Subject: Radio-controlled tracked mower for dyke maintenance

Dear colleagues,

Our regional water authority mows dykes, pumping-station grounds and the grass under low solar panels. Wet slopes have caused accidents with ride-on machines. We therefore intend to tender for a battery-driven, radio-controlled tracked mower, with the operator standing clear. We and neighbouring authorities expect to take 150 a year.

It must go through 1.2 m gates, stand within 1.2 m of trailer length and pass under panels 600 mm high. It may weigh 180 kg at most and press on the turf with no more than 12 kPa on average. It has to climb a 1 in 2 slope, hold there when stopped, and reach 3.5 km/h on the level. We need a cut at least 500 mm wide, with the height set by radio from 50 to 100 mm.

Hidden stumps are common. The lower front edge of the mowing deck must take a 1,300 N push from ahead. After the stop button on the machine is pressed, the blade must stand still within 3 s. Electrical units must meet IP54. Machines are stored in unheated sheds down to -20 °C.

Our machines of this class run on 48 V with 3.4 kW of running power, and we want 30 minutes at that power from one charge. The existing depot chargers give 58 V at 8 A.

The delivered price should stay below 9,000 euros. Bidders are usually medium-sized machinery builders with machining, welding, sheet-metal work, painting and assembly of their own. They have regular suppliers of castings, forgings, mouldings, rubber goods, gears, electronics and drive components.

Please propose a design.

Kind regards,
Equipment Purchasing

## Design

**What the slope, turf and stumps ask for**

I size the tracks and drives at the 180 kg limit, a weight of 1,766 N.

- Climbing 1 in 2 takes 1,766 × 0.447 = 790 N. Rolling drag in grass, taken as 0.15, adds about 240 N. That is 515 N a track.
- 12 kPa needs 1,766 / 0.012 = 147,000 mm² of track on the ground. Two 130 mm belts with 672 mm between the outer road axles give 174,700 mm².
- A stump pushes the deck back with 1,300 N. The worst place is a front corner at the lowest cutting height, where the deck hangs furthest below the frame.

**Where the deck, drives and cover go**

| Choice | Option | At the brief's limits | Result |
|---|---|---|---|
| Deck | Ahead of the tracks | A 688 mm deck plus 1,046 mm of tracks is 1,734 mm | Too long |
| | Between the tracks | Adds no length when raised | Chosen |
| Drive axis | At road-wheel height, 80 mm | A 112 mm motor clears the ground by 24 mm | Hits stumps |
| | Raised to 220 mm | The guard clears by 155 mm | Chosen |
| Deck guidance | Parallel arms alone | Every knock goes through the pivots into the lift | Rejected |
| | Arms and links, with upright rods | The rods pass knocks to the frame | Chosen |
| Cover | Formed plastic | Needs a tool, and reinforcement at hinges and gas springs | Rejected for price |
| | Rolled and welded sheet | No tool | Chosen |

The frame posts stand 700 mm apart inside. The deck is 688 mm wide and has 6 mm at each side, which leaves room for one 600 mm blade. The battery and electrics lie on a floor above the deck, under an arched roof 525 mm high.

**Pulling a track up a dyke**

The sprocket has 11 teeth at 60 mm pitch, so its pitch radius is 105 mm. Climbing needs 515 × 0.105 = 54 N m a side. Each bought gearmotor gives 56 N m rated and 110 N m peak, which leaves something for skid turns. At 100 rpm the speed is 0.66 m × 100 × 60 = 3.96 km/h.

The motors lie in line with the sprockets, so there is no chain to adjust. Peak pull is 110 / 0.105 = 1,050 N. The sprocket overhangs the outer shaft bearing by 45.5 mm, and the bearings are 37 mm apart. With 1 kN of preload added, the outer one carries 2.05 × (1 + 45.5 / 37) = 4.6 kN. A 6205 carries 7.8 kN at rest.

The spring brake holds 4 N m × 30 / 0.105 = 1,140 N a track. The slope asks for 395 N.

**Wheels and frame**

All 22 discs share one shape and run on pairs of 6202 bearings. Acetal suits them because it hardly swells in wet grass. Their seats are 34.8 mm for a 35 mm bearing, so the press fit survives warmth and damp.

The frame is mostly 30 × 30 × 2.5 mm tube. At peak pull the track's tight run carries up to 1.55 kN, half the preload included. With the idler fully back, that draws it down with about 1.4 kN. The idler then lies 145 mm behind the nearer outrigger, which carries 2.9 kN. Its lever is 85 mm, so it sees 247 N m / 2,170 mm³ = 114 MPa, where S235 yields at 235 MPa. The life of its welds under repeated pulls is still to be worked out.

The idler slides 50 mm forward on a screw for fitting the track, and 25 mm backward to take up stretch.

**Lifting the deck and surviving a stump**

Two cross shafts carry arms and links to four deck lugs. A tie bar keeps the shafts in step, and one self-locking actuator turns the front one. The travel is 80 mm. The actuator needs about the deck's own weight, roughly 0.3 kN, and gives 1.5 kN. Slotted levers mean that it can only lift. At the lowest setting the ground can still raise the deck by about 34 mm.

If the deck jams evenly, the tie bar pushes the rear shaft's crank with 2.5 kN. With the links' pull, that bends the shaft with up to 312 N m, or 203 MPa in 25 mm bar. That is why the shafts are S355.

The deck's front edge is a 32 mm tube, which rides over mounds. Two 20 mm rods pass the stump's push to the frame. At the lowest setting it acts 159 mm below their bushes. From a stump in the middle each rod takes 650 N, so it sees at most 650 × 159 / 785 mm³ = 132 MPa. From one at a front corner the nearer rod takes 1,430 N and could see 290 MPa. Stainless 303 yields from about 190 MPa and might bend, so the rods are of stainless 1.4057, quenched and tempered to yield at 600 MPa or more.

**Cutting without breaking the spindle**

A 1.5 kW motor turns the blade at 3,000 rpm, so its tip moves at 94 m/s. The blade is clamped between a fibre washer and a disc spring, and is meant to slip at 40 N m on a stone. Its sails are bent at a 16 mm radius, four times the thickness, because wear plate cracks in tighter bends. A baffle 5 mm outside the tip leads clippings to a rear outlet, which a hood and a slit rubber flap close toward the ground.

**How the pieces are made**

At 150 machines a year and this price, nothing gets its own mould or casting.

| Pieces | Material | Process and what it asks |
|---|---|---|
| Frame tubes | S235; nose rail and slides S355 | Sawn square and drilled; closed tubes have vents |
| Lugs, arms, links, motor plates | S235 | Laser-cut; bush seats reamed |
| Sprockets and hubs | S355 | Laser-cut and turned; bored to size after welding |
| Rocker shafts; carrier axles | S355 | Sawn bar; turned |
| Wheel axles | C45, zinc-plated | Turned, ground |
| Discs and guide bushes | Acetal | Turned from rod |
| Guide rods | Stainless 1.4057, quenched and tempered | Faced and tapped |
| Deck | S235 | Laser-cut, folded, rolled, welded |
| Blade | 450 HB wear steel | Laser-cut, bent, ground, balanced |
| Cover | DC01, 1.2 mm; rear panel 2 mm; nose sill and stay plates S235, 3 mm | Laser-cut, folded, rolled, TIG-welded |
| Motor guards, battery tray | DC01, 2 mm | Laser-cut, bent |
| Flap; lens | Natural rubber; acrylic | Laser-cut |

Tracks, gearmotors, blade motor, actuator, battery, drivers, switches, latch, hinges and gas springs are bought. The control board is made to order.

**Power, stopping and cables**

Rated currents are 35 A for the blade, 32 A for the tracks and 2.5 A for the controls. That is about 70 A, or 3.4 kW, behind an 80 A fuse. The 40 Ah battery gives 100 A steadily.

The stop button has two channels. One disables the drivers, which then brake their motors. The other opens the contactor after 3.8 s, so that the blade driver keeps its supply while braking.

The button stands in the middle of the roof's front, because on the rear panel a hand would reach for it near the outlet. From either side it is 530 mm in from the track's outer edge. Its head ends about 450 mm up, below the aerial's tip.

Turning off the key starts the same stop, since the blade would coast if the key cut the supply at once. The key works a relay on the control board that feeds both channels, and the board holds the converter on for another 4.5 s.

Track-motor cables pass through floor glands with slit inserts, which let the plugs through. The blade cable has a loop for the deck's travel, and the cover's cables have slack at the hinge. The stop button's two cables start from a sealed junction box on the rear panel and run forward along the left wall. The aerial stands outside because the steel cover would shield it.

**Assembly and service**

1. Weld and coat the frame, then press in the guide bushes.
2. Hang the rockers, then the complete deck from below.
3. Fit slides, wheels, gearmotors, sprockets and guards.
4. Screw down the floor, then fit actuator, electrics and battery.
5. Fit the cover, and lever on the tracks last.

Wheel screws are tightened to 8 N m and slide lock bolts to 5 N m, since more would crush the tubes. The cover opens by 55°. The blade motor lifts out through a 166 mm hole in the floor.

**Check against the brief**

| Target | Verdict |
|---|---|
| 150 a year | Met by choice of process: no dedicated moulds or castings |
| 1.2 m gate | Met: 1,060 mm |
| 1.2 m length | Met: 1,046 mm, about 1,085 mm with the flap trailing |
| 600 mm height | Met: 540 mm over the aerial, cover shut |
| 180 kg | Estimated at 155 to 175 kg; to be weighed |
| 12 kPa | Met: 10.1 kPa even at 180 kg |
| Climb and hold 1 in 2 | Brakes meet it. The drive needs 54 of its 56 N m rated at 180 kg, with an assumed drag, so climbing and grip on wet grass are to be tested |
| 3.5 km/h | Met: 3.96 km/h |
| Cut 500 mm wide, 50 to 100 mm high | Met: 600 mm; 38 to 118 mm |
| 1,300 N stump | Guide rods hold by calculation, at up to 132 MPa in the middle and 290 MPa at a corner, of the 600 MPa at which they yield. Not shown for the 3 mm deck sheet under them, which a corner stump can load with 1,430 × 40 mm = 57 N m a rod, nor for the guide arms' welds: both must be worked out, and stiffened if they yield; to be tested |
| Blade stopped in 3 s | Estimated at 2.3 s; to be tested |
| IP54 electrical units | Met by the units' ratings; the bay itself is open below and drains |
| -20 °C storage | Guide bushes keep about 0.1 of their 0.2 mm press; machine to be tested |
| 48 V, 3.4 kW | Met |
| 30 minutes at full power | 34 minutes on nominal capacity; to be tested |
| 58 V, 8 A charger | Met above 0 °C: about 5 h. LiFePO4 must not be charged in frost, so the battery's maker has to confirm that its protection board prevents it |
| 9,000 euros | Not costed; stock tube, laser-cut sheet, shared wheels and bought drives serve it. Suppliers' prices and shop hours must be added up before release |

Some weak spots remain. Turning off the isolator cuts the supply at once, so the blade would coast; the cover switch starts the braked stop before a hand reaches it. Whether the blade also stands by then has to be timed, and the isolator shielded if it doesn't. There is no brake release or tow eye, so a dead machine has to be slung by its frame. Under solar panels no sling reaches it, so gearmotors with a hand release must be sought, and a tow eye welded to the frame. Safe lifting is a need still missed: eyes must be welded to the frame, clear of the cover, and worked out for 180 kg. Cover and tracks stand only 24 mm apart, so the eyes' places and the slings' way up have to be worked out too. If the deck jams at its rear alone, the stalled actuator could bend the rear shaft: twice 203 MPa is 406 MPa, and S355 bar of this size yields at 345 MPa. The shaft must grow to 28 mm, which brings it to 289 MPa, or the actuator's force be limited; neither is in the model yet. The blade's slip torque and the flap's hold on stones need tests.

**A dead machine without lifting eyes**

The model that follows has no lifting eyes. That holds up its release, because someone could be hurt when the machine is slung.

design.py (build123d, millimetres) builds the pieces and their assembly, and ends with product, the parts list, where each made piece names the folder of its shop programs. Its other words: bodies: what moves as one, the first standing still; joins: how the copies of a body hold; joints: a tree, each at 0 in the pose drawn; stops: copies that meet at the end of a range; loops: pins that close a linkage; couples: gears, screws, belts and cables; rolls: how it runs on the floor; cables: drawn only; order: each copy with the way it comes from, and how far; show: about six seconds of the product at work; along: threaded on before the wire is fixed; limbs: a latch, tab or flap that bends as part of its piece; yearly: how many are made in a year; spec: the ratings, loads, sizes and flows of such a product; drives: what moves each axis. Part 1 of 4:

FILE: design.py
"""Radio-driven tracked mower platform. X runs forward from the rear road axle, Y to the left, Z up from the ground."""
import math
from functools import cache

from build123d import *


SIDES, HANDS = (-1, 1), ("right", "left")
CLEAR = {3: 3.4, 4: 4.5, 5: 5.5, 6: 6.6, 8: 9, 10: 11, 12: 13}  # clearance holes
PITCH = {3: 0.5, 4: 0.7, 5: 0.8, 6: 1, 8: 1.25, 10: 1.5, 12: 1.75}
TAP_DRILL = {5: 4.2, 6: 5, 8: 6.8, 10: 8.5, 12: 10.2}
HEXAGON = {5: (8, 3.5, 4.7), 6: (10, 4, 5.2), 8: (13, 5.3, 6.8), 10: (16, 6.4, 8.4), 12: (18, 7.5, 10.8)}  # across flats, head, nut
CAP_HEAD = {3: (5.5, 2.5), 5: (8.5, 4), 6: (10, 5), 8: (13, 6), 10: (16, 8)}  # head, key
BUTTON_HEAD = {4: (7.6, 2.2, 2.5), 5: (9.5, 2.75, 3), 6: (10.5, 3.3, 4), 8: (14, 4.4, 5)}  # head, height, key
RIVET_NUT, RIVET_NUT_HEAD = {5: (7, 12), 6: (9, 14)}, 1  # hole and length; depth of the countersunk head
WELD_NUT, THIN_NUT_H = (14, 6.5), 4  # DIN 929 and ISO 4035, both M8
WASHER = {5: (10, 5.3, 1), 10: (20, 10.5, 2)}  # ISO 7089
PLATE = 8  # lugs, links, arms and motor plates
LEAD_IN, SLIP_FIT = 0.5, 0.02

# Rubber track 130 x 60 x 40
TRACK_Y, TRACK_W = 465, 130
TRACK_PITCH, TRACK_LINKS = 60, 40  # drawn without sag, and so 7 short round the loop
CARCASS, TREAD = 18, 8  # in the track's middle
CORD = 13  # the steel cord lies so deep under the running face, outside the steel cores on which the teeth pull
EDGE_TAPER = (18, 3, 4)  # over this width the edges thin, by so much inside and outside
EDGE_LINES, EDGE_LINE_W, EDGE_LINE_APEX = (-12, 0, 12), 1, 45  # a fan of moulded lines on each bar's end
HORN_H, HORN_Y = 22, (12, 25)
TRACK_WINDOW = (30, 16)  # for the sprocket's teeth

# Wheels
DISC_D, DISC_W, DISC_EDGE = 108, 20, 2
DISC_HUB_D, DISC_FACE = 48, 46  # the face lies so far from the track's middle
BEARING = (15, 35, 11)  # 6202-2RS
AXLE_D = BEARING[0] - SLIP_FIT
SEAT_D = BEARING[1] - 0.2  # a press fit, of which acetal loses 0.13 when it is damp and 30 K warmer
BEARING_RECESS, BEARING_SHOULDER_D = 3, 30
SPACER_D, SPACER_L = 20, 3
BEARING_AT = (DISC_FACE - BEARING_RECESS - 2 * BEARING[2] - SPACER_L, DISC_FACE - BEARING_RECESS - BEARING[2])
AXLE_END = DISC_FACE - BEARING_RECESS - 0.5
END_TAP, END_DRILL = 16, 21  # depths of the M8 holes in axle and shaft ends
ROAD_X, ROAD_Z = (0, 233, 439, 672), DISC_D / 2 + CARCASS + TREAD
IDLER_X, CARRIER = -48, (427, 254)
CARRIER_Y = TRACK_Y - DISC_FACE + DISC_W / 2
CARRIER_FLANGE, CARRIER_SPIGOT = (30, 3, 7), (24.8, -12)  # diameter, from, to

# Sprocket, on a 25 mm shaft with a DIN 6885 key
SPROCKET = (800, 220)
TEETH, SPROCKET_T = 11, 10
ROOT_R, TIP_R, TOOTH_R = round(TEETH * TRACK_PITCH / (2 * math.pi) - CORD), 105, 9.5
WINDOW_R, WINDOW_SPAN, WINDOW_AT = (39, 65), 43, 77
SHAFT_D, KEY = 25, (8, 7, 32, 4, 3.3)  # wide, high, long, deep in the shaft, deep in the hub
HUB_D, HUB_SHOULDER_D, HUB_L, HUB_NOSE = 42, 50, 40, 6
HUB_WASHER = (30, 8.4, 4)

# Frame of square tube
TUBE, WALL, TUBE_R = 30, 2.5, 4
SLIDE, THIN_WALL = 25, 2
VENT_D = 4  # in closed tubes
PLUG_GRIP = 0.1  # the end plugs' ribs are larger and fold over in the tube
RAIL_Y, RAIL_Z, RAIL_X = 365, 243, (-20, 725)
RAIL_IN, RAIL_OUT = RAIL_Y - TUBE / 2, RAIL_Y + TUBE / 2
RAIL_LOW, RAIL_TOP = RAIL_Z - TUBE / 2, RAIL_Z + TUBE / 2
BEAM_OVER = 22
POST_X = (81, 586)
POST_L = RAIL_LOW - ROAD_Z + TUBE / 2
OUTRIGGER_L = TRACK_Y - TUBE / 2 - RAIL_OUT
CROSS_X = (RAIL_X[0] + TUBE / 2, *POST_X)
NOSE_X, LOWER_Z = RAIL_X[1] - TUBE / 2, 172
LOWER_RAIL_L = NOSE_X - POST_X[1] - TUBE
MOTOR_Y = RAIL_OUT + TUBE
MOTOR_POST_L = RAIL_TOP - LOWER_Z + TUBE / 2
NOSE_TOP = RAIL_TOP + SLIDE
CARRIER_ARM_L = CARRIER_Y + CARRIER_FLANGE[1] - RAIL_OUT
BRACE_T, BRACE_RUN, BRACE_RISE, BRACE_W = 6, 89, 47, 16

# Tensioner
SLEEVE_X, SLEEVE_L = 57, 220
SLEEVE_ARM_X = (SLEEVE_X + TUBE / 2, 208)
LOCK_X, LOCK_BOLT_L = (89, 185, 231), 12
SCREW_LUG_X, SCREW_LUG_L = 323, TRACK_Y + TUBE / 2 - RAIL_OUT
TENSION_D, TENSION_L, TENSION_END, TENSION_RANGE = 12, 160, 365, (0, 50)  # from the taut track forward; 25 more backward take up its stretch
TENSION_WASHER, JAM_NUT_H, END_PLAY = (24, 13, 2.5), 6, 0.6
SCREW_BUSH, SCREW_LUG_HOLE, CAP_T = (16, 12.5, TUBE + END_PLAY), 16.5, 12  # the nuts clamp the bush, which turns in the lug
THRUST_X, KEEPER_X = SCREW_LUG_X - TUBE / 2 - TENSION_WASHER[2], SCREW_LUG_X + TUBE / 2 + END_PLAY
CAP_X = THRUST_X - 2 * JAM_NUT_H - TENSION_RANGE[1] - CAP_T
SLIDE_OVER = 20
SLIDE_X = IDLER_X - SLIDE_OVER
SLIDE_L = CAP_X + CAP_T - 4 - SLIDE_X  # the cap stands out for its weld

# Gearmotor and its guard
MOTOR_D, MOTOR_L = 112, 225
GEAR_L, STATOR_L, BRAKE_L = 75, 90, 36
NOSE_D, NOSE_L, MOTOR_PCD = 66, 24, 92  # the gearbox's nose is its pilot, and brings the outer bearing near the sprocket
GRILLE_D, GRILLE_PITCH = 66, 7
SPROCKET_AT = TRACK_Y - MOTOR_Y
HUB_END = SPROCKET_AT + SPROCKET_T / 2 + HUB_NOSE
GUARD_T, GUARD_R, GUARD_L = 2, 3, 238
GUARD_REAR, GUARD_FRONT = NOSE_X - TUBE / 2 - SPROCKET[0], 66  # from the motor's axis
GUARD_HALF, GUARD_CHAMFER = NOSE_TOP - SPROCKET[1] + GUARD_T, 24
GUARD_SCREW_Y = tuple(MOTOR_Y - GUARD_L / 2 + k * 70 for k in SIDES)

# Cover
SKIN = 1.2
COVER_X, COVER_Y, COVER_R = (-54, 845), 376, 45
TRIM_UNDER = 2.5
COVER_Z, NOSE_Z, STEP_X = RAIL_TOP + TRIM_UNDER, 296, (670, 688)
ROOF_X, ROOF_TOP, ROOF_R = 297, 525, 1000
CREASE_Z, FACET_LEAN = 425, 46
PANEL_Y, PANEL_T, PANEL_FLANGE, PANEL_CORNER = 325, 2, 20, 5  # the rear panel and all on it
CONTROL_Z, JUNCTION_Y, KEY_Y, CHARGE_Y = 410, 270, 200, 130
JUNCTION = (36, 44, 49)  # here the stop button's cables part from the leads of key and charge socket
STOP_ANGLE, STOP_HOLE = 62, 22.3  # the stop button's place on the roof's curve, up from +x: in reach from both sides, and far from the discharge
AERIAL, AERIAL_L = (165, 440), 100  # upright, with its tip above the roof
PANEL_HOLES = (((KEY_Y, CONTROL_Z), 19.2), ((CHARGE_Y, CONTROL_Z), 20.2), (AERIAL, 6.5))
PANEL_CLIP_Y, PANEL_CLIP_Z = (180, 226, 248), 325  # for the aerial's lead and both stop channels
TRIM_X = (10, 660)
CLIP_X, CLIP_Z, CLIP_OFF = (60, 240, 420, 600), 400, 7  # for the light's cable
STOP_CLIP_Z = (378, 356)  # for the stop button's cables
WALL_CLIP_AT = [(x, z) for z in (CLIP_Z, *STOP_CLIP_Z) for x in CLIP_X]
LIGHT_Z, LIGHT_WINDOW, LIGHT_SCREW_Y = 328, (500, 25, 3), 263
LENS, LENS_SLOT, LIGHT_DEPTH = (546, 33, 3), 7, 10  # the slots let the acrylic grow with heat
LENS_X = COVER_X[1] - SKIN - LENS[2]
SILL_X, SILL_Y, SILL_Z, SILL_T, SILL_H = 796, COVER_Y - 1.5, 307, 3, 25
LOOP_X, LOOP_Z, LOOP_W, LOOP_WIRE, LATCH_PULL = 826, (268, 301), 84, 7, 12
LOOP_KNUCKLE, LOOP_KNUCKLE_Z = (8, 14), 285
LATCH_TIP, LATCH_SCREW, LATCH_H, LATCH_PLAY, STRIKER_TIP = 786, (812, 15), 11.5, 1.5, 791
HINGE_Y, HINGE_L, HINGE_T, HINGE_R, HINGE_HOLE_Y, HINGE_HOLE_Z, COVER_OPEN = 290, 60, 5, 6, 18, 296, 55
STAY_PIN, SIDE_WASHER = (205, 274), (18, 6.4, 1.6)  # a screw through each side wall holds a gas spring's boss
STAY_L, STAY_STROKE, STAY_Z = 485, 200, STAY_PIN[1]
STAY_BOSS, STAY_LUG_FOOT, STAY_SHOULDER_L = (18, 23), 60, 10.2
STAY_PLATE, STAY_PLATE_BELOW = (160, 60, 3), 10  # it spreads the gas spring's push over the thin wall
STAY_Y = COVER_Y - SKIN - STAY_PLATE[2] - STAY_BOSS[1]

# Mower deck
DECK_X, DECK_L, DECK_W = 339, 688, 688
DECK_TOP, DECK_H, DECK_T, DECK_R = 158, 56, 3, 3
BUMPER_D, BUMPER_WALL = 32, 2.5  # the front skirt ends on a tube, which takes knocks and rides over mounds
BAFFLE_R, BAFFLE_T = 305, 2
OUTLET_W, HOOD_L, HOOD_BELOW = 400, 75, 18  # the clippings leave at the rear, and a hood turns them down
FLAP_T, FLAP_GAP, FLAP_SLIT, FLAP_TRAIL = 5, 25, (4, 50), 85  # a rubber flap closes the hood down to the grass, and trails when the deck is low
FLAP_BOLTS, FLAP_PITCH, FLAP_BOLT_Z, FLAP_STRIP = 5, 90, 120, (20, 3)
WASH_PORT = (234, -217)  # a bolt closes it
DECK_PLATE = (180, 340, 20)
BLADE_MOTOR, BLADE_FLANGE, BLADE_PCD, PILOT_D = (120, 140), (160, 8), 140, 60  # motor, hub and blade
BLADE_SHAFT_D, BLADE_SHOULDER_D, BLADE_KEY = 25, 30, (8, 7, 25, 4, 3.3)
BLADE_HUB, BLADE_HUB_FLANGE, BLADE_Z = (45, 30), (60, 10), 122
BLADE_L, BLADE_W, BLADE_T, BLADE_EDGE, BLADE_BEVEL = 600, 50, 4, 120, 25
SAIL_Y, SAIL_W, SAIL_ANGLE = (180, 294), 22, 40  # the sails stand the grass up and blow the clippings out
SAIL_R, SAIL_ROOT_R = 4 * BLADE_T, 2  # wear plate cracks in a tight bend or from a sharp corner; the bend begins beyond the roots' radii
# The blade lies between a fibre washer and a disc spring that presses with 4.6 kN: on a stone it slips at 40 N m
FRICTION_WASHER, BLADE_WASHER = (60, 25.4, 2), (35, 10.5, 5)
DISC_SPRING, DISC_SPRING_FREE, DISC_SPRING_FITTED = (50, 25.4, 2), 3.4, 2.4  # DIN 2093 B 50

# Deck lift
ROCKER_X, ROCKER_Z, ROCKER_D = (158, 464), 213, 25
LUG_AHEAD, LUG_Z, LUG_Y, LUG_FOOT = 34, 174, 326, 32
ARM_L, LINK_L, EYE_R, BOSS_R = 78, 72, 12, 18  # the bosses keep a web round the shaft for the laser
TAB_Y, TAB_W, TAB_BELOW = 354, 34, 11
DECK_DROP = 80
BUSH, SHOULDER_L = (10, 12, 10), 12.2  # flanged bush on an ISO 7379 shoulder screw
PIVOT_GAP, TIE_GAP = 1.6, 2.1  # the bush's flange, and play for the welded widths
LINK_Y = LUG_Y - PIVOT_GAP - PLATE
ARM_Y = LINK_Y - PIVOT_GAP - PLATE
CRANK_L, CRANK_Y, CRANK_EYE_R = 32, 215, 10.5  # tie bar, levers and actuator
LEVER_L, LEVER_T, ACTUATOR_PIN, ACTUATOR_Y = 106, 6, (719, 312), 115  # the actuator's end switches end the deck's travel
FLOAT_SLOT = (40, 6.5)  # the actuator only lifts: from its lowest setting the ground can raise the deck by 34
ACTUATOR_HOLE, FORK_GAP, ACTUATOR_SHOULDER_L = 6.2, 23, 40.2
LEVER_GAP, LEVER_SHOULDER_L, PIN_SPACER = 47, 60, (12, ACTUATOR_HOLE, 13)  # the actuator's tube passes between the levers
GUIDE, GUIDE_D, GUIDE_L, GUIDE_TIP = (506, 284), 20, 280, 2
GUIDE_TAP, GUIDE_DRILL, GUIDE_SETTING_D = 20, 26, 12  # wide holes in the deck let each rod find its sleeve before it is tightened
GUIDE_SLEEVE, GUIDE_SLEEVE_Z, GUIDE_ARM_Z = (32, 25, 150), 200, (205, RAIL_TOP - 2)  # the rods pass knocks on to the frame
# The acetal bushes stay tight in a frost; their bores close as they are pressed in, and keep play for the welded widths
GUIDE_BUSH, GUIDE_FLANGE = (GUIDE_SLEEVE[1] + 0.2, GUIDE_D + 0.6, 20), 3

# Floor and electrics
FLOOR_T, FLOOR_X, FLOOR_Y, FLOOR_SCREW_Y = 3, (RAIL_X[0], 692), 368, 336
FLOOR_TOP = RAIL_TOP + FLOOR_T
MOTOR_HOLE_D = BLADE_FLANGE[0] + 6  # the blade motor lifts out through it
LEVER_SLOT, LEVER_SLOT_X = (150, 70), ROCKER_X[1] + 10
FLOOR_GLANDS, GLAND_D = ((650, -290), (650, 10)), 32  # with slit inserts, so that the track motors' plugs pass
BATTERY_X, BATTERY = 129, (190, 420, 145)
HANDLE, HANDLE_Y, HANDLE_D = (124, 42), 160, 14
TRAY_T, TRAY_LIP, PAD_T, PAD_SQUEEZED = 2, 30, 6, 4
STRAP_Y, STRAP_W, STRAP_FOOT, STRAP_SCREW = 90, 30, 26, 16
BATTERY_Z = FLOOR_TOP + TRAY_T + PAD_SQUEEZED
FOOT_T, SWITCH_ROW_Y = 4, -283
UNITS = {  # middle, body (long, wide, high), screws
    "Fuse holder": ((120, SWITCH_ROW_Y), (90, 34, 42), [(0, -25), (0, 25)]),
    "Isolator": ((250, SWITCH_ROW_Y), (66, 66, 48), [(0, -41), (0, 41)]),  # its nuts clear the rear link, whose eye stops the floating deck on the floor
    "Contactor": ((350, SWITCH_ROW_Y), (60, 46, 70), [(0, -31), (0, 31)]),
    "Converter fuse": ((452, -308), (40, 20, 30), [(0, -18), (0, 18)]),
    "Charge fuse": ((118, 290), (50, 30, 30), [(0, -23), (0, 23)]),
    "Tilt switch": ((672, 303), (30, 36, 24), [(0, -26), (0, 26)]),
    "Cover switch": ((630, 346), (26, 44, 24), [(-21, -10), (21, -10)]),
    "Blade driver": ((320, -160), (130, 90, 45), [(x, y) for x in (-50, 50) for y in (-53, 53)]),
    "Track driver": ((605, -140), (130, 190, 50), [(x, y) for x in (-55, 10) for y in (-103, 103)]),
    "Converter": ((635, 227), (74, 74, 32), [(0, -45), (0, 45)]),
    "Control box": ((360, 230), (180, 130, 45), [(x, y) for x in (-98, 98) for y in (-55, 55)]),
}
BOX_WALL, BOX_BOSS, LID_SCREWS = 3, 6, (162, 112)
BOARD, BOARD_AT, BOARD_SCREWS = (110, 100, 1.6), 8, (76, 88)
BOARD_CORNER, BOARD_HOLE = 3, 3.2
BOARD_Z = FLOOR_TOP + BOX_WALL + BOX_BOSS
FRONT_GLANDS, REAR_GLANDS, GLAND_Z = (-38, -19, -2, 17, 36), (-17, 4, 22, 39), 276
RECEIVER, RECEIVER_AT = (24, 45, 14), (-70, -25)


def polar(r, angle, centre=(0, 0)):
    return (centre[0] + r * math.cos(math.radians(angle)), centre[1] + r * math.sin(math.radians(angle)))


def bearing_to(a, b):
    return math.degrees(math.atan2(b[1] - a[1], b[0] - a[0]))


def wraps_round(wheels):
    """For a line drawn clockwise round (centre, radius) pairs: each with the angles at which the line arrives and leaves."""
    leaves = [bearing_to(a, b) + math.degrees(math.acos((ra - rb) / math.dist(a, b))) for (a, ra), (b, rb) in zip(wheels, wheels[1:] + wheels[:1])]
    return [(c, r, leaves[k] + (leaves[k - 1] - leaves[k]) % 360, leaves[k]) for k, (c, r) in enumerate(wheels)]


def track_wraps():
    """Each wheel that bends the track, from the idler on."""
    return wraps_round([((IDLER_X, RAIL_Z), DISC_D / 2), (CARRIER, DISC_D / 2), (SPROCKET, ROOT_R), ((ROAD_X[-1], ROAD_Z), DISC_D / 2), ((ROAD_X[0], ROAD_Z), DISC_D / 2)])


def cord_lengths(wraps):
    """The cord's length round each wheel, and on to the next."""
    return [((r + CORD) * math.radians(a - b), math.dist(polar(r, b, c), polar(r2, b, c2))) for (c, r, a, b), (c2, r2, _, _) in zip(wraps, wraps[1:] + wraps[:1])]


def arm_angle(drop):
    """The rocker arms' angle above level with the deck lowered by drop."""
    lug = (LUG_AHEAD, LUG_Z - drop - ROCKER_Z)
    reach = math.hypot(*lug)
    return bearing_to((0, 0), lug) + math.degrees(math.acos((ARM_L ** 2 + reach ** 2 - LINK_L ** 2) / (2 * ARM_L * reach)))


ARM_ANGLE = arm_angle(0)
ROCKER_SWING = ARM_ANGLE - arm_angle(DECK_DROP)
LEVER_ANGLE = 90 + ROCKER_SWING / 2
ELBOWS = [polar(ARM_L, ARM_ANGLE, (x, ROCKER_Z)) for x in ROCKER_X]
LUGS = [(x + LUG_AHEAD, LUG_Z) for x in ROCKER_X]
CRANKS = [polar(CRANK_L, LEVER_ANGLE, (x, ROCKER_Z)) for x in ROCKER_X]
LEVER_PIN = polar(LEVER_L, LEVER_ANGLE, (ROCKER_X[1], ROCKER_Z))
HINGE = (COVER_X[0] + PANEL_T + HINGE_R, FLOOR_TOP + HINGE_R)
STAY_OPEN = polar(math.dist(HINGE, STAY_PIN), bearing_to(HINGE, STAY_PIN) + COVER_OPEN, HINGE)
STAY_FOOT = (STAY_OPEN[0] + math.sqrt(STAY_L ** 2 - (STAY_OPEN[1] - STAY_Z) ** 2), STAY_Z)
GUIDES = [(GUIDE[0], s * GUIDE[1]) for s in SIDES]
HOOD_X, HOOD_TOP, HOOD_W = DECK_X - DECK_L / 2, DECK_TOP - HOOD_BELOW, OUTLET_W + 2 * DECK_T
FLAP_X = HOOD_X - HOOD_L
FLAP_BOLT_Y = [(k - (FLAP_BOLTS - 1) / 2) * FLAP_PITCH for k in range(FLAP_BOLTS)]
LATCH_SCREWS = [(LATCH_SCREW[0], s * LATCH_SCREW[1]) for s in SIDES]
STRAP_SCREWS = [(BATTERY_X + k * (BATTERY[0] / 2 + STRAP_SCREW), s * STRAP_Y) for s in SIDES for k in SIDES]
UNIT_SCREWS = [(x + u, y + v) for (x, y), _, screws in UNITS.values() for u, v in screws]
HINGE_SCREW_Y = [s * HINGE_Y + k * HINGE_HOLE_Y for s in SIDES for k in SIDES]
FLOOR_SCREWS = [(x, s * FLOOR_SCREW_Y) for x in CROSS_X for s in SIDES]
HINGE_SCREWS = [(CROSS_X[0], y) for y in HINGE_SCREW_Y]
CROSS_HOLES = sorted([*HINGE_SCREW_Y, -FLOOR_SCREW_Y, FLOOR_SCREW_Y])
GUARD_HOLES = [s * y for s in SIDES for y in GUARD_SCREW_Y]

UP = (Align.CENTER, Align.CENTER, Align.MIN)
DOWN = (Align.CENTER, Align.CENTER, Align.MAX)
ALONG_Y = Plane((0, 0, 0), x_dir=(0, 0, 1), z_dir=(0, 1, 0))


def facing(at, way, x_dir=None):
    """The place at which a piece's z axis points along way."""
    return Plane(at, x_dir=x_dir or ((0, 1, 0) if way[0] else (1, 0, 0)), z_dir=way).location


# ---------------------------------------------------------------- frame

def square_tube(plane, length, size=TUBE, wall=WALL, centred=False):
    with BuildPart() as tube:
        with BuildSketch(plane.offset(-length / 2 * centred)):
            RectangleRounded(size, size, TUBE_R)
            RectangleRounded(size - 2 * wall, size - 2 * wall, TUBE_R - wall, mode=Mode.SUBTRACT)
        extrude(amount=length)
    return tube.part


def drilled_tube(plane, length, holes, d, way, depth, **section):
    """A tube with holes of one size, drilled from the points in holes along way."""
    with BuildPart() as tube:
        add(square_tube(plane, length, **section))
        with Locations(*[facing(at, way) for at in holes]):
            Cylinder(d / 2, depth, align=UP, mode=Mode.SUBTRACT)
    return tube.part


def rivet_nut_room(d):
    """A countersunk hole that runs down from z = 0."""
    hole, length = RIVET_NUT[d]
    with BuildPart() as room:
        Cylinder(hole / 2, length, align=DOWN)
        Cone(hole / 2, hole / 2 + RIVET_NUT_HEAD, RIVET_NUT_HEAD, align=DOWN)
    return room.part


def nutted_tube(length, places, d, side, size=TUBE, wall=WALL):
    """A tube across the frame, with holes for rivet nuts in its top or bottom."""
    with BuildPart() as tube:
        add(square_tube(ALONG_Y, length, size, wall, centred=True))
        with Locations(*[facing((0, y, side * size / 2), (0, 0, side)) for y in places]):
            add(rivet_nut_room(d), mode=Mode.SUBTRACT)
    return tube.part


def vented_tube(plane, length):
    return drilled_tube(plane, length, [plane.z_dir * length / 2 - Vector(0, 0, TUBE / 2)], VENT_D, (0, 0, 1), 2 * WALL)


def make_side_rail():
    return square_tube(Plane.YZ, RAIL_X[1] - RAIL_X[0])


def make_cross_member():
    return nutted_tube(2 * RAIL_IN, CROSS_HOLES, 6, 1)


def make_post():
    return square_tube(Plane.XY, POST_L)


def make_outrigger():
    return vented_tube(ALONG_Y, OUTRIGGER_L)


def make_track_beam():
    return drilled_tube(Plane.YZ, ROAD_X[-1] + 2 * BEAM_OVER, [(x + BEAM_OVER, -TUBE / 2, 0) for x in ROAD_X], BEARING[0], (0, 1, 0), TUBE)


def make_lower_rail():
    return vented_tube(Plane.YZ, LOWER_RAIL_L)


def make_lower_member():
    return nutted_tube(2 * RAIL_OUT, GUARD_HOLES, 5, -1)


def make_nose_rail():
    return nutted_tube(2 * MOTOR_Y, GUARD_HOLES, 5, 1, SLIDE, THIN_WALL)


def make_motor_post():
    return square_tube(Plane.XY, MOTOR_POST_L)


def make_carrier_arm():
    return square_tube(ALONG_Y, CARRIER_ARM_L)


def make_sleeve():
    return drilled_tube(Plane.YZ, SLEEVE_L, [(x - SLEEVE_X, 0, -TUBE / 2) for x in LOCK_X], CLEAR[8], (0, 0, 1), 2 * THIN_WALL, wall=THIN_WALL)


def make_screw_lug():
    return drilled_tube(ALONG_Y, SCREW_LUG_L, [(-TUBE / 2, TRACK_Y - RAIL_OUT, 0)], SCREW_LUG_HOLE, (1, 0, 0), TUBE)


def make_screw_bush():
    return ring(*SCREW_BUSH)


def make_slide():
    return drilled_tube(Plane.YZ, SLIDE_L, [(SLIDE_OVER, -SLIDE / 2, 0)], BEARING[0], (0, 1, 0), SLIDE, size=SLIDE, wall=THIN_WALL)


def make_slide_cap():
    with BuildPart() as cap:
        with BuildSketch():
            RectangleRounded(*[SLIDE - 2 * THIN_WALL - 0.3] * 2, TUBE_R - THIN_WALL)
        extrude(amount=CAP_T)
        Hole(TENSION_D / 2)
    return cap.part


def make_brace():
    """Its origin is the corner between post and outrigger."""
    inner = BRACE_RISE - BRACE_W
    with BuildPart() as brace:
        with BuildSketch():
            Polygon((0, inner), (inner * BRACE_RUN / BRACE_RISE, 0), (BRACE_RUN, 0), (BRACE_RUN, 3), (3, BRACE_RISE), (0, BRACE_RISE), align=None)
        extrude(amount=BRACE_T)
    return brace.part


def guard_outline(inset=0):
    """The open line round a gearmotor, from the top rear to the bottom rear."""
    front, half, lean = GUARD_FRONT - inset, GUARD_HALF - inset, GUARD_CHAMFER - inset * (2 - math.sqrt(2))
    return [(GUARD_REAR, half), (front - lean, half), (front, half - lean), (front, lean - half), (front - lean, -half), (GUARD_REAR, -half)]


def make_motor_plate():
    with BuildPart() as plate:
        with BuildSketch() as outline:
            Polygon(*guard_outline()[::-1], align=None)
            fillet(outline.vertices(), GUARD_R + GUARD_T)
        extrude(amount=PLATE)
        Hole(NOSE_D / 2 + 0.15)  # the gearbox's pilot
        with PolarLocations(MOTOR_PCD / 2, 4, 45):
            Hole(CLEAR[10] / 2)
    return plate.part


def make_guard():
    with BuildPart() as guard:
        with BuildSketch(Plane.XZ):
            with BuildLine():
                FilletPolyline(*guard_outline(), radius=GUARD_R + GUARD_T)
                FilletPolyline(*guard_outline(GUARD_T), radius=GUARD_R)
                for end in (0, -1):
                    Line(guard_outline()[end], guard_outline(GUARD_T)[end])
            make_face()
        extrude(amount=GUARD_L / 2, both=True)
        with Locations(*[(NOSE_X - SPROCKET[0], y - MOTOR_Y + GUARD_L / 2) for y in GUARD_SCREW_Y]):
            Cylinder(CLEAR[5] / 2, 3 * GUARD_HALF, mode=Mode.SUBTRACT)
    return guard.part


def make_rocker_tab():
    with BuildPart() as tab:
        with BuildSketch() as outline:
            with Locations((0, -TAB_BELOW)):
                Rectangle(TAB_W, TAB_BELOW + RAIL_LOW - ROCKER_Z, align=(Align.CENTER, Align.MIN))
            fillet(outline.vertices().group_by(Axis.Y)[0], 5)
        extrude(amount=PLATE)
        Hole(BUSH[1] / 2)
    return tab.part


def lug(foot, drop, hole, r=EYE_R):
    """A round-topped plate round a hole at the origin, standing on a foot that runs from foot[0] to foot[1], drop below it."""
    tangent = lambda x, way: polar(r, bearing_to((0, 0), (x, -drop)) + way * math.degrees(math.acos(r / math.hypot(x, drop))))
    with BuildPart() as plate:
        with BuildSketch():
            with BuildLine():
                Polyline(tangent(foot[0], -1), (foot[0], -drop), (foot[1], -drop), tangent(foot[1], 1))
                ThreePointArc(tangent(foot[1], 1), (0, r), tangent(foot[0], -1))
            make_face()
        extrude(amount=PLATE)
        Hole(hole / 2)
    return plate.part


def make_actuator_lug():
    """It sits on the nose rail's front edge; its origin is the actuator's pin."""
    front, top = NOSE_X + SLIDE / 2 - ACTUATOR_PIN[0], NOSE_TOP - ACTUATOR_PIN[1]
    with BuildPart() as plate:
        with BuildSketch():
            with BuildLine():
                Polyline((-EYE_R, 0), (-EYE_R, top), (front, top), (front, top - SLIDE + 2 * TUBE_R), (EYE_R, top - SLIDE + 2 * TUBE_R), (EYE_R, 0))
                CenterArc((0, 0), EYE_R, 0, 180)
            make_face()
        extrude(amount=PLATE)
        Hole(ACTUATOR_HOLE / 2)
    return plate.part


def make_guide_sleeve():
    return ring(*GUIDE_SLEEVE)


def make_guide_arm():
    """It reaches under the front cross member, whose middle is its origin."""
    rear, (low, high), half = GUIDE[0] + GUIDE_SLEEVE[0] / 2 - CROSS_X[-1], [z - RAIL_Z for z in GUIDE_ARM_Z], TUBE / 2
    with BuildPart() as arm:
        with BuildSketch():
            Polygon((rear, low), (-half, low), (half - TUBE_R, -half - PLATE), (half - TUBE_R, -half), (-half, -half), (-half, high), (rear, high), align=None)
        extrude(amount=PLATE)
    return arm.part


def make_striker():
    """Its origin is the middle of the nose rail's top."""
    foot, tip, under = SLIDE / 2 - 2, STRIKER_TIP - NOSE_X, LOOP_Z[1] + LOOP_WIRE / 2 + LATCH_PLAY - NOSE_TOP
    with BuildPart() as striker:
        with BuildSketch() as outline:
            Polygon((-foot, 0), (foot, 0), (foot, under - 8), (foot + 20, under), (tip, under), (tip, under + 4), (tip - 12, under + 14),
                (-foot, under + 18), align=None)
            fillet(outline.vertices().filter_by(lambda v: v.Y > 0 and v.X < tip), 5)
        extrude(amount=PLATE)
    return striker.part


# ---------------------------------------------------------------- running gear

def blind_thread(d, tapped, drilled):
    """The room of a tapped hole that runs down from z = 0, with the drill's point."""
    core = TAP_DRILL[d] / 2
    with BuildPart() as room:
        with BuildSketch(Plane.XZ):
            Polygon((0, 0), (d / 2, 0), (d / 2, -tapped), (core, -tapped), (core, -drilled), (0, -drilled - core * math.tan(math.radians(31))), align=None)
        revolve(axis=Axis.Z)
    return room.part


def rims(part, r):
    return part.edges().filter_by(GeomType.CIRCLE).filter_by(lambda e: abs(e.radius - r) < 1e-3).sort_by(Axis.Z)


def make_wheel_disc():
    """Its origin lies in the middle of the beam, so that it shares its place with axle and bearings."""
    back, seat = BEARING_AT[0], SEAT_D / 2
    with BuildPart() as disc:
        with Locations((0, 0, DISC_FACE)):
            Cylinder(DISC_D / 2, DISC_W, align=DOWN)
            fillet(disc.edges().filter_by(GeomType.CIRCLE), DISC_EDGE)
            Cylinder(DISC_HUB_D / 2, DISC_FACE - back, align=DOWN)
        Hole(BEARING_SHOULDER_D / 2)
        with Locations((0, 0, back)):
            Cylinder(seat, BEARING[2], align=UP, mode=Mode.SUBTRACT)
        with Locations((0, 0, BEARING_AT[1])):
            Cylinder(seat, BEARING[2] + BEARING_RECESS, align=UP, mode=Mode.SUBTRACT)
        chamfer([rims(disc, seat)[0], rims(disc, seat)[-1], rims(disc, DISC_HUB_D / 2)[0]], 1)
    return disc.part


def make_axle():
    with BuildPart() as axle:
        Cylinder(AXLE_D / 2, 2 * AXLE_END)
        chamfer(axle.edges().filter_by(GeomType.CIRCLE), LEAD_IN)
        with Locations(*[facing((0, 0, s * AXLE_END), (0, 0, s)) for s in SIDES]):
            add(blind_thread(8, END_TAP, END_DRILL), mode=Mode.SUBTRACT)
    return axle.part


def make_carrier_axle():
    with BuildPart() as axle:
        for d, low, high in ((*CARRIER_SPIGOT, CARRIER_FLANGE[1]), CARRIER_FLANGE, (SPACER_D, CARRIER_FLANGE[2], BEARING_AT[0]), (AXLE_D, BEARING_AT[0], AXLE_END)):
            with Locations((0, 0, low)):
                Cylinder(d / 2, high - low, align=UP)
        chamfer([rims(axle, AXLE_D / 2)[-1], rims(axle, CARRIER_SPIGOT[0] / 2)[0]], LEAD_IN)
        with Locations((0, 0, AXLE_END)):
            add(blind_thread(8, END_TAP, END_DRILL), mode=Mode.SUBTRACT)
    return axle.part


def ring(outer, bore, length):
    with BuildPart() as part:
        Cylinder(outer / 2, length, align=UP)
        Hole(bore / 2)
    return part.part


SPACER_BORE, COLLAR_L = BEARING[0] + 0.25, BEARING_AT[0] - SLIDE / 2


def make_spacer():
    return ring(SPACER_D, SPACER_BORE, SPACER_L)


def make_idler_collar():
    return ring(SPACER_D, SPACER_BORE, COLLAR_L)


def make_sprocket():
    with BuildPart() as sprocket:
        with BuildSketch() as outline:
            Circle(ROOT_R)
            with PolarLocations(TIP_R - TOOTH_R, TEETH, 180):
                Circle(TOOTH_R)
            fillet(outline.vertices().filter_by(lambda v: abs(math.hypot(v.X, v.Y) - ROOT_R) < 1e-3 and abs(v.Y) > 1), 3)
            Circle(HUB_D / 2 + 0.1, mode=Mode.SUBTRACT)
        extrude(amount=SPROCKET_T)
        for k in range(4):
            with BuildSketch() as window:
                with BuildLine():
                    arcs = [CenterArc((0, 0), r, WINDOW_AT + 90 * k - WINDOW_SPAN / 2, WINDOW_SPAN) for r in WINDOW_R]
                    for end in (0, 1):
                        Line(arcs[0] @ end, arcs[1] @ end)
                make_face()
                fillet(window.vertices(), 2)
            extrude(amount=SPROCKET_T, mode=Mode.SUBTRACT)
    return sprocket.part


def keyed_hub(steps, bore, key):
    """A stack of (diameter, length) from z = 0 up, bored through, with a DIN 6885 keyway toward +x."""
    length = sum(h for _, h in steps)
    with BuildPart() as hub:
        for k, (d, h) in enumerate(steps):
            with Locations((0, 0, sum(h for _, h in steps[:k]))):
                Cylinder(d / 2, h, align=UP)
        Hole(bore / 2)
        chamfer(hub.edges().group_by(Axis.Z)[0] + hub.edges().group_by(Axis.Z)[-1], LEAD_IN)
        Box(bore / 2 + key[4], key[0], length, align=(Align.MIN, Align.CENTER, Align.MIN), mode=Mode.SUBTRACT)
    return hub.part


HUB_STEPS = ((HUB_SHOULDER_D, HUB_L - SPROCKET_T - HUB_NOSE), (HUB_D, SPROCKET_T + HUB_NOSE))
BLADE_HUB_STEPS = (BLADE_HUB_FLANGE, (BLADE_HUB[0], BLADE_HUB[1] - BLADE_HUB_FLANGE[1]))


def make_sprocket_hub():
    return keyed_hub(HUB_STEPS, SHAFT_D, KEY)


def wrapped(wraps, out=0, plane=Plane.XY):
    """The face inside a line that runs round circles, so far out from them."""
    with BuildSketch(plane) as line:
        with BuildLine():
            for (c, r, a, b), (c2, r2, _, _) in zip(wraps, wraps[1:] + wraps[:1]):
                ThreePointArc(*[polar(r + out, angle, c) for angle in (a, (a + b) / 2, b)])
                Line(polar(r + out, b, c), polar(r2 + out, b, c2))
        make_face()
    return line.sketch


def track_face(out, y):
    """The track's line, out from its running face, as a face at y."""
    return wrapped(track_wraps(), out, Plane.XZ.offset(-y))


def track_place(s):
    """A place on the running face, s pitches after a sprocket tooth: x the way of travel, z outward."""
    wraps = track_wraps()
    lengths = cord_lengths(wraps)
    tooth = sum(map(sum, lengths[:2])) + (ROOT_R + CORD) * math.radians(wraps[2][2] - 180 + 3 * 360 / TEETH)
    loop = sum(map(sum, lengths))
    s = (tooth + s * loop / TRACK_LINKS) % loop
    for (c, r, a, b), (arc, run) in zip(wraps, lengths):
        if s <= arc + run:
            angle = a - math.degrees(min(s, arc) / (r + CORD))
            x, z = polar(max(s - arc, 0), angle - 90, polar(r, angle, c))
            return Plane((x, 0, z), x_dir=(math.sin(math.radians(angle)), 0, -math.cos(math.radians(angle))),
                z_dir=(math.cos(math.radians(angle)), 0, math.sin(math.radians(angle)))).location
        s -= arc + run


def track_link(side):
    """Half a chevron bar and one guide horn."""
    with BuildPart() as bar:
        for z, half, inner, outer in ((CARCASS - EDGE_TAPER[2] - 3, 20, 4, TRACK_W / 2 - 0.5), (CARCASS + TREAD + 1, 7.5, 8, TRACK_W / 2 - 5)):
            spine = [(4, inner), (4, 24), (-4, 36), (-4, outer)]
            with BuildSketch(Plane.XY.offset(z)):
                Polygon(*([(u + half, side * v) for u, v in spine] + [(u - half, side * v) for u, v in spine[::-1]])[::side], align=None)
        loft(ruled=True)
    with BuildPart() as horn:
        for z, long, wide in ((3, 27, HORN_Y[1] - HORN_Y[0]), (-HORN_H, 10, 8)):
            with BuildSketch(Plane.XY.offset(z)), Locations((0, side * sum(HORN_Y) / 2)):
                Rectangle(long, wide)
        loft(ruled=True)
    return bar.part, horn.part


def track_lines(side):
    """The grooves that run over the track's edge and up the end of a bar."""
    half, edge, tip = TRACK_W / 2, CARCASS - EDGE_TAPER[2], CARCASS + TREAD - 1
    section = [(half + 1, 0), (half + 1, tip), (half - 5, tip), (half - 1.5, edge - 1), (half - 0.5, 0)]
    with BuildPart() as lines:
        for angle in EDGE_LINES:
            with BuildSketch(Plane(Pos(-4, 0, EDGE_LINE_APEX) * Rot(0, angle, 0) * Plane.YZ.location)):
                Polygon(*[(side * y, z - EDGE_LINE_APEX) for y, z in section][::side], align=None)
            extrude(amount=EDGE_LINE_W / 2, both=True)
    return lines.solids()


def make_track():
    half, (taper, inside, outside) = TRACK_W / 2, EDGE_TAPER
    with BuildPart() as track:
        loft([track_face(CARCASS - thinner, y) for thinner, y in ((outside, -half), (0, taper - half), (0, half - taper), (outside, half))], ruled=True)
        extrude(track_face(0, 0), amount=half, both=True, mode=Mode.SUBTRACT)
        for s in SIDES:
            loft([track_face(0, s * (half - taper)), track_face(inside, s * half)], ruled=True, mode=Mode.SUBTRACT)
        with Locations(*[track_place(k) for k in range(TRACK_LINKS)]):
            Box(*TRACK_WINDOW, 2 * CARCASS + 2, mode=Mode.SUBTRACT)
        bars = [track_place(k + 0.5) for k in range(TRACK_LINKS)]
        add([place * piece for s in SIDES for piece in track_link(s) for place in bars])
        extrude(track_face(CARCASS + TREAD, 0), amount=TRACK_W, both=True, mode=Mode.INTERSECT)
        add([place * line for s in SIDES for line in track_lines(s) for place in bars], mode=Mode.SUBTRACT)
    return track.part


# ---------------------------------------------------------------- deck and lift

BLADE_MOTOR_SCREWS = [polar(BLADE_PCD / 2, a) for a in (45, 135, 225, 315)]
DECK_BEND = DECK_R + DECK_T
DECK_CORNER = DECK_T + 0.2  # the skirts end so far inside the corners


PAN_SKIRTS = (DECK_H - BUMPER_D / 2, DECK_H, DECK_H, DECK_H)
HOOD_SKIRTS = (DECK_H - HOOD_BELOW,) * 4
BUMPER_L = DECK_W - 2 * DECK_T
BAFFLE_END = (DECK_BEND + 1 - DECK_L / 2, OUTLET_W / 2)
BAFFLE_LEG = math.sqrt(math.hypot(*BAFFLE_END) ** 2 - BAFFLE_R ** 2)
BAFFLE_HALF = bearing_to((0, 0), BAFFLE_END) - math.degrees(math.atan2(BAFFLE_LEG, BAFFLE_R))


def skirted(long, wide, skirts):
    """Sheet with skirts of these depths at the front, left, rear and right. Its origin is the middle of its top."""
    with BuildPart() as pan:
        Box(long - 2 * DECK_BEND, wide - 2 * DECK_BEND, DECK_T, align=DOWN)
        for turn, reach, width, deep in zip((0, 90, 180, 270), (long, wide) * 2, (wide, long) * 2, skirts):
            plane = Plane.XZ.rotated((0, 0, turn))
            with BuildSketch(plane), Locations((reach / 2 - DECK_BEND, -DECK_BEND)):
                Circle(DECK_BEND)
                Circle(DECK_R, mode=Mode.SUBTRACT)
                Rectangle(DECK_BEND, DECK_BEND, align=Align.MIN, mode=Mode.INTERSECT)
            extrude(amount=width / 2 - DECK_BEND, both=True)
            with BuildSketch(plane), Locations((reach / 2, -DECK_BEND)):
                Rectangle(DECK_T, deep - DECK_BEND, align=Align.MAX)
            extrude(amount=width / 2 - DECK_CORNER, both=True)
    return pan.part


def make_deck_pan():
    with BuildPart() as pan:
        add(skirted(DECK_L, DECK_W, PAN_SKIRTS))
        Hole(PILOT_D / 2 + 1)
        for d, places in ((CLEAR[10], BLADE_MOTOR_SCREWS), (GUIDE_SETTING_D, [(x - DECK_X, y) for x, y in GUIDES]), (CLEAR[8], [(WASH_PORT[0] - DECK_X, WASH_PORT[1])])):
            with Locations(*places):
                Hole(d / 2)
        with Locations((-DECK_L / 2, 0, -HOOD_BELOW - DECK_T)):  # the outlet
            Box(2 * DECK_BEND, OUTLET_W, DECK_H, align=DOWN, mode=Mode.SUBTRACT)
    return pan.part


def make_deck_hood():
    """It is open toward +x, where it meets the rear skirt."""
    with BuildPart() as hood:
        add(skirted(2 * HOOD_L, HOOD_W, HOOD_SKIRTS))
        split(bisect_by=Plane.YZ, keep=Keep.BOTTOM)
        with Locations(*[facing((-HOOD_L, y, FLAP_BOLT_Z - HOOD_TOP), (-1, 0, 0)) for y in FLAP_BOLT_Y]):
            Hole(CLEAR[6] / 2, DECK_T)
    return hood.part


def make_flap():
    """Flat, with its row of bolts along x. Slits let each finger give by itself."""
    with BuildPart() as flap:
        with BuildSketch():
            with Locations((0, FLAP_GAP - FLAP_BOLT_Z)):
                RectangleRounded(HOOD_W, FLAP_BOLT_Z - FLAP_GAP + FLAP_STRIP[0] / 2 + 2, 3, align=(Align.CENTER, Align.MIN))
                with GridLocations(FLAP_PITCH, 0, FLAP_BOLTS - 1, 1):
                    SlotOverall(2 * FLAP_SLIT[1], FLAP_SLIT[0], rotation=90, mode=Mode.SUBTRACT)
            with GridLocations(FLAP_PITCH, 0, FLAP_BOLTS, 1):
                Circle(CLEAR[6] / 2, mode=Mode.SUBTRACT)
        extrude(amount=FLAP_T)
    return flap.part


def make_flap_strip():
    with BuildPart() as strip:
        with BuildSketch():
            RectangleRounded(OUTLET_W, FLAP_STRIP[0], 3)
            with GridLocations(FLAP_PITCH, 0, FLAP_BOLTS, 1):
                Circle(CLEAR[6] / 2, mode=Mode.SUBTRACT)
        extrude(amount=FLAP_STRIP[1])
    return strip.part


def make_deck_bumper():
    return ring(BUMPER_D, BUMPER_D - 2 * BUMPER_WALL, BUMPER_L)


def make_deck_baffle():
    """It runs round the front of the blade, and on straight to both edges of the outlet."""
    with BuildPart() as baffle:
        with BuildSketch():
            with BuildLine():
                arc = CenterArc((0, 0), BAFFLE_R + BAFFLE_T / 2, -BAFFLE_HALF, 2 * BAFFLE_HALF)
                for end, s in enumerate(SIDES):
                    PolarLine(arc @ end, BAFFLE_LEG, s * (BAFFLE_HALF + 90))
            trace(line_width=BAFFLE_T)
        extrude(amount=DECK_H - DECK_T)
    return baffle.part


def make_deck_plate():
    with BuildPart() as plate:
        with BuildSketch():
            RectangleRounded(*DECK_PLATE)
        extrude(amount=PLATE)
        Hole(PILOT_D / 2 + 0.15)  # the motor's pilot
        with Locations(*BLADE_MOTOR_SCREWS):
            Hole(8 / 2)
    return plate.part


def make_deck_lug():
    return lug((-LUG_FOOT / 2, LUG_FOOT / 2), LUG_Z - DECK_TOP, BUSH[1])


def make_guide_rod():
    with BuildPart() as rod:
        Cylinder(GUIDE_D / 2, GUIDE_L, align=UP)
        chamfer(rod.edges().group_by(Axis.Z)[-1], GUIDE_TIP)
        chamfer(rod.edges().group_by(Axis.Z)[0], LEAD_IN)
        with Locations(facing((0, 0, 0), (0, 0, -1))):
            add(blind_thread(10, GUIDE_TAP, GUIDE_DRILL), mode=Mode.SUBTRACT)
    return rod.part

def make_guide_bush():
    """Its flange stands on z = 0."""
    d, bore, length = GUIDE_BUSH
    with BuildPart() as bush:
        Cylinder(GUIDE_SLEEVE[0] / 2, GUIDE_FLANGE, align=UP)
        Cylinder(d / 2, length, align=DOWN)
        Hole(bore / 2)
        chamfer([*rims(bush, bore / 2), rims(bush, d / 2)[0]], LEAD_IN)
    return bush.part


def make_blade_hub():
    return keyed_hub(BLADE_HUB_STEPS, BLADE_SHAFT_D, BLADE_KEY)


SAIL_X = BLADE_W / 2 + SAIL_ROOT_R  # where each sail's bend begins


def blade_face():
    """The blade's flat part, with the rounded roots of both sails."""
    with BuildSketch() as face:
        RectangleRounded(BLADE_W, BLADE_L - 2, 3)
        with PolarLocations(0, 2):
            with Locations((-SAIL_X, sum(SAIL_Y) / 2)):
                Rectangle(SAIL_ROOT_R, SAIL_Y[1] - SAIL_Y[0] + 2 * SAIL_ROOT_R, align=(Align.MIN, Align.CENTER))
            with Locations(*[(-SAIL_X, y + k * SAIL_ROOT_R) for y, k in zip(SAIL_Y, SIDES)]):
                Circle(SAIL_ROOT_R, mode=Mode.SUBTRACT)
        Circle(BLADE_SHAFT_D / 2, mode=Mode.SUBTRACT)
    return face.sketch


def make_blade():
    """It lies along y and cuts clockwise, seen from above. The spindle's end centres it."""
    with BuildPart() as blade:
        extrude(blade_face(), amount=BLADE_T)
        for turn in (0, 180):
            plane = Plane.XZ.rotated((0, 0, turn))
            with BuildSketch(plane.offset(-SAIL_Y[1])):
                with BuildLine():
                    root = CenterArc((-SAIL_X, BLADE_T + SAIL_R), SAIL_R + BLADE_T / 2, 270 - SAIL_ANGLE, SAIL_ANGLE)
                    PolarLine(root @ 0, SAIL_W, 180 - SAIL_ANGLE)
                trace(line_width=BLADE_T)
            extrude(amount=SAIL_Y[1] - SAIL_Y[0], dir=plane.z_dir)
            with BuildSketch(plane.offset(-BLADE_L / 2)):
                Polygon((BLADE_W / 2, 0), (BLADE_W / 2, BLADE_T), (BLADE_W / 2 - BLADE_T / math.tan(math.radians(BLADE_BEVEL)), BLADE_T), align=None)
            extrude(amount=BLADE_EDGE, mode=Mode.SUBTRACT)
    return blade.part


ROCKER_HALF = TAB_Y - PIVOT_GAP


def make_rocker_shaft():
    with BuildPart() as shaft:
        Cylinder(ROCKER_D / 2, 2 * ROCKER_HALF)
        with Locations(*[facing((0, 0, s * ROCKER_HALF), (0, 0, s)) for s in SIDES]):
            add(blind_thread(8, END_TAP, END_DRILL), mode=Mode.SUBTRACT)
    return shaft.part


def lever(length, radii, holes):
    """A plate with an eye at the origin and another on the x axis."""
    angle = math.degrees(math.acos((radii[0] - radii[1]) / length))
    with BuildPart() as plate:
        with BuildSketch():
            with BuildLine():
                near = CenterArc((0, 0), radii[0], angle, 360 - 2 * angle)
                far = CenterArc((length, 0), radii[1], -angle, 2 * angle)
                Line(near @ 1, far @ 0)
                Line(far @ 1, near @ 0)
            make_face()
        extrude(amount=PLATE)
        for x, d in zip((0, length), holes):
            with Locations((x, 0)):
                Hole(d / 2)
    return plate.part


def make_rocker_arm():
    return lever(ARM_L, (BOSS_R, EYE_R), (ROCKER_D + 0.2, 8))


def make_rocker_lever():
    """The deck's weight keeps the actuator's bolt in the end of the slot that lies on the x axis."""
    long, wide = FLOAT_SLOT
    with BuildPart() as plate:
        with BuildSketch():
            add(wrapped(wraps_round([((0, 0), BOSS_R), ((LEVER_L, 0), EYE_R), ((LEVER_L, -long), EYE_R)])))
            Circle(ROCKER_D / 2 + 0.1, mode=Mode.SUBTRACT)
            with Locations((LEVER_L, -long / 2)):
                SlotCenterToCenter(long, wide, rotation=90, mode=Mode.SUBTRACT)
        extrude(amount=LEVER_T, dir=(0, 0, 1))
    return plate.part


def make_pin_spacer():
    return ring(*PIN_SPACER)


def make_tie_crank():
    return lever(CRANK_L, (BOSS_R, CRANK_EYE_R), (ROCKER_D + 0.2, 8))


def make_lift_link():
    return lever(LINK_L, (EYE_R, EYE_R), (8, BUSH[1]))


def make_tie_bar():
    return lever(ROCKER_X[1] - ROCKER_X[0], (CRANK_EYE_R, CRANK_EYE_R), (BUSH[1], BUSH[1]))


# ---------------------------------------------------------------- floor and battery holder

def make_floor():
    with BuildPart() as floor:
        with BuildSketch():
            with Locations((sum(FLOOR_X) / 2, 0)):
                RectangleRounded(FLOOR_X[1] - FLOOR_X[0], 2 * FLOOR_Y, 8)
            with Locations((LEVER_SLOT_X, ACTUATOR_Y)):
                RectangleRounded(*LEVER_SLOT, 5, mode=Mode.SUBTRACT)
            for d, places in ((MOTOR_HOLE_D, [(DECK_X, 0)]), (GUIDE_SLEEVE[0] + 4, GUIDES), (GLAND_D + 0.2, FLOOR_GLANDS),
                              (CLEAR[6], FLOOR_SCREWS + HINGE_SCREWS)):
                with Locations(*places):
                    Circle(d / 2, mode=Mode.SUBTRACT)
        extrude(amount=FLOOR_T)
        for d, places in ((5, UNIT_SCREWS), (6, STRAP_SCREWS)):
            with Locations(*[(*at, FLOOR_T) for at in places]):
                add(rivet_nut_room(d), mode=Mode.SUBTRACT)
    return floor.part


def make_stay_lug():
    return lug((-STAY_LUG_FOOT / 2, STAY_LUG_FOOT / 2), STAY_Z - FLOOR_TOP, 6)


def folded(plane, corners, t, r, width):
    """Sheet folded square along a line through its middle, as wide as width across the plane."""
    with BuildPart() as sheet:
        with BuildSketch(plane):
            with BuildLine():
                FilletPolyline(*corners, radius=r + t / 2)
            trace(line_width=t)
        extrude(amount=width / 2, both=True)
    return sheet.part


TRAY_W = BATTERY[0] + 2 * STRAP_FOOT
TRAY_HALF = BATTERY[1] / 2 + 0.5 + TRAY_T / 2
TRAY_LINE = [(-TRAY_HALF, TRAY_LIP), (-TRAY_HALF, TRAY_T / 2), (TRAY_HALF, TRAY_T / 2), (TRAY_HALF, TRAY_LIP)]
STRAP_HALF, STRAP_H = BATTERY[0] / 2 + 2 + TRAY_T / 2, PAD_SQUEEZED + BATTERY[2] + TRAY_T / 2
STRAP_LINE = [(-TRAY_W / 2, TRAY_T / 2), (-STRAP_HALF, TRAY_T / 2), (-STRAP_HALF, STRAP_H), (STRAP_HALF, STRAP_H), (STRAP_HALF, TRAY_T / 2),
    (TRAY_W / 2, TRAY_T / 2)]


def make_battery_tray():
    with BuildPart() as tray:
        add(folded(Plane.YZ, TRAY_LINE, TRAY_T, TRAY_T, TRAY_W))
        with Locations(*[(x - BATTERY_X, y) for x, y in STRAP_SCREWS]):
            Hole(CLEAR[6] / 2)
    return tray.part


def make_battery_strap():
    with BuildPart() as strap:
        add(folded(Plane.XZ, STRAP_LINE, TRAY_T, TRAY_T, STRAP_W))
        with GridLocations(BATTERY[0] + 2 * STRAP_SCREW, 0, 2, 1):
            Hole(CLEAR[6] / 2)
    return strap.part


def make_battery_pad():
    with BuildPart() as pad:
        with BuildSketch():
            RectangleRounded(BATTERY[0] - 10, BATTERY[1] - 10, 8)
        extrude(amount=PAD_T)
    return pad.part


def make_control_board():
    with BuildPart() as board:
        with BuildSketch():
            RectangleRounded(*BOARD[:2], BOARD_CORNER)
            with GridLocations(*BOARD_SCREWS, 2, 2):
                Circle(BOARD_HOLE / 2, mode=Mode.SUBTRACT)
        extrude(amount=BOARD[2])
    return board.part


# ---------------------------------------------------------------- cover: its sheets meet at their inner edges, and the open corners are welded and ground

@cache
def cover_room():
    """The room inside the cover, in the product's own coordinates."""
    wide, high, lean = COVER_Y - SKIN, ROOF_TOP - CREASE_Z + 10, math.tan(math.radians(FACET_LEAN))
    with BuildPart() as room:
        with BuildSketch(Plane.XY.offset(COVER_Z)), Locations((sum(COVER_X) / 2, 0)):
            RectangleRounded(COVER_X[1] - COVER_X[0] - 2 * SKIN, 2 * wide, COVER_R - SKIN)
        extrude(amount=ROOF_TOP - COVER_Z)
        with BuildSketch(Plane.XZ), Locations((ROOF_X, ROOF_TOP - ROOF_R)):
            Circle(ROOF_R - SKIN)
        extrude(amount=COVER_Y, both=True, mode=Mode.INTERSECT)
        with BuildSketch(Plane.YZ):
            Polygon((wide + 10 * lean, CREASE_Z - 10), (wide + 10 * lean, CREASE_Z + high), (wide - high * lean, CREASE_Z + high), align=None)
            mirror(about=Plane.YZ)
        extrude(amount=COVER_X[1], both=True, mode=Mode.SUBTRACT)
        with BuildSketch(Plane.XZ):  # the nose steps up over the drives
            Polygon((STEP_X[0], COVER_Z), (COVER_X[1], COVER_Z), (COVER_X[1], NOSE_Z), (STEP_X[1], NOSE_Z), align=None)
        extrude(amount=COVER_Y, both=True, mode=Mode.SUBTRACT)
    return room.part


def cover_faces(test):
    return cover_room().faces().filter_by(lambda f: test(f.normal_at()))


STOP_AT, STOP_UP = polar(ROOF_R, STOP_ANGLE, (ROOF_X, ROOF_TOP - ROOF_R)), polar(1, STOP_ANGLE)
STOP_WAY = (STOP_UP[0], 0, STOP_UP[1])
STOP_PLACE = facing((STOP_AT[0], 0, STOP_AT[1]), STOP_WAY)


def make_cover_roof():
    with BuildPart() as roof:
        thicken(cover_faces(lambda n: n.Z > 0.9), SKIN)
        with Locations(STOP_PLACE):  # for the stop button
            Cylinder(STOP_HOLE / 2, 4 * SKIN, mode=Mode.SUBTRACT)
    return roof.part


@cache
def facet_plane(side):
    """The inner face of a facet: its origin on the crease."""
    lean = math.radians(FACET_LEAN)
    return Plane((0, side * (COVER_Y - SKIN), CREASE_Z), x_dir=(1, 0, 0), z_dir=Vector(0, side * math.cos(lean), math.sin(lean)) * -side)


def make_cover_facet():
    """A flat sheet; turned over, it serves the other side."""
    with BuildPart() as facet:
        extrude(facet_plane(-1).to_local_coords(cover_faces(lambda n: n.Y < -0.1 and n.Z > 0.1)[0]), amount=SKIN, dir=(0, 0, 1))
    return facet.part


def make_cover_wall():
    """Sides and nose in one band."""
    with BuildPart() as wall:
        thicken(cover_faces(lambda n: abs(n.Z) < 1e-6), SKIN)
        with Locations((COVER_X[0], 0, COVER_Z)):
            Box(4 * SKIN, 2 * PANEL_Y, ROOF_TOP, align=UP, mode=Mode.SUBTRACT)
        with BuildSketch(Plane.YZ.offset(COVER_X[1])), Locations((0, LIGHT_Z)):
            RectangleRounded(*LIGHT_WINDOW)
            with GridLocations(2 * LIGHT_SCREW_Y, 0, 2, 1):
                Circle(CLEAR[4] / 2)
        extrude(amount=-SKIN, mode=Mode.SUBTRACT)
        with BuildSketch(Plane.XZ), Locations(STAY_PIN):
            Circle(CLEAR[6] / 2)
        extrude(amount=COVER_Y, both=True, mode=Mode.SUBTRACT)
    return wall.part


def roof_z(x):
    """The height of the roof's underside."""
    return ROOF_TOP - ROOF_R + math.sqrt((ROOF_R - SKIN) ** 2 - (x - ROOF_X) ** 2)


PANEL_BEND = 2 * PANEL_T


def panel_face():
    """The flat of the rear panel: x runs along the product's y, and y is the height."""
    with BuildSketch() as face:
        with Locations((0, COVER_Z + PANEL_BEND)):
            Rectangle(2 * PANEL_Y, roof_z(COVER_X[0] + SKIN) - COVER_Z - PANEL_BEND, align=(Align.CENTER, Align.MIN))
        for at, d in PANEL_HOLES:
            with Locations(at):
                Circle(d / 2, mode=Mode.SUBTRACT)
        with Locations(*[(y, HINGE_HOLE_Z) for y in HINGE_SCREW_Y]):
            Circle(CLEAR[5] / 2, mode=Mode.SUBTRACT)
    return face.sketch
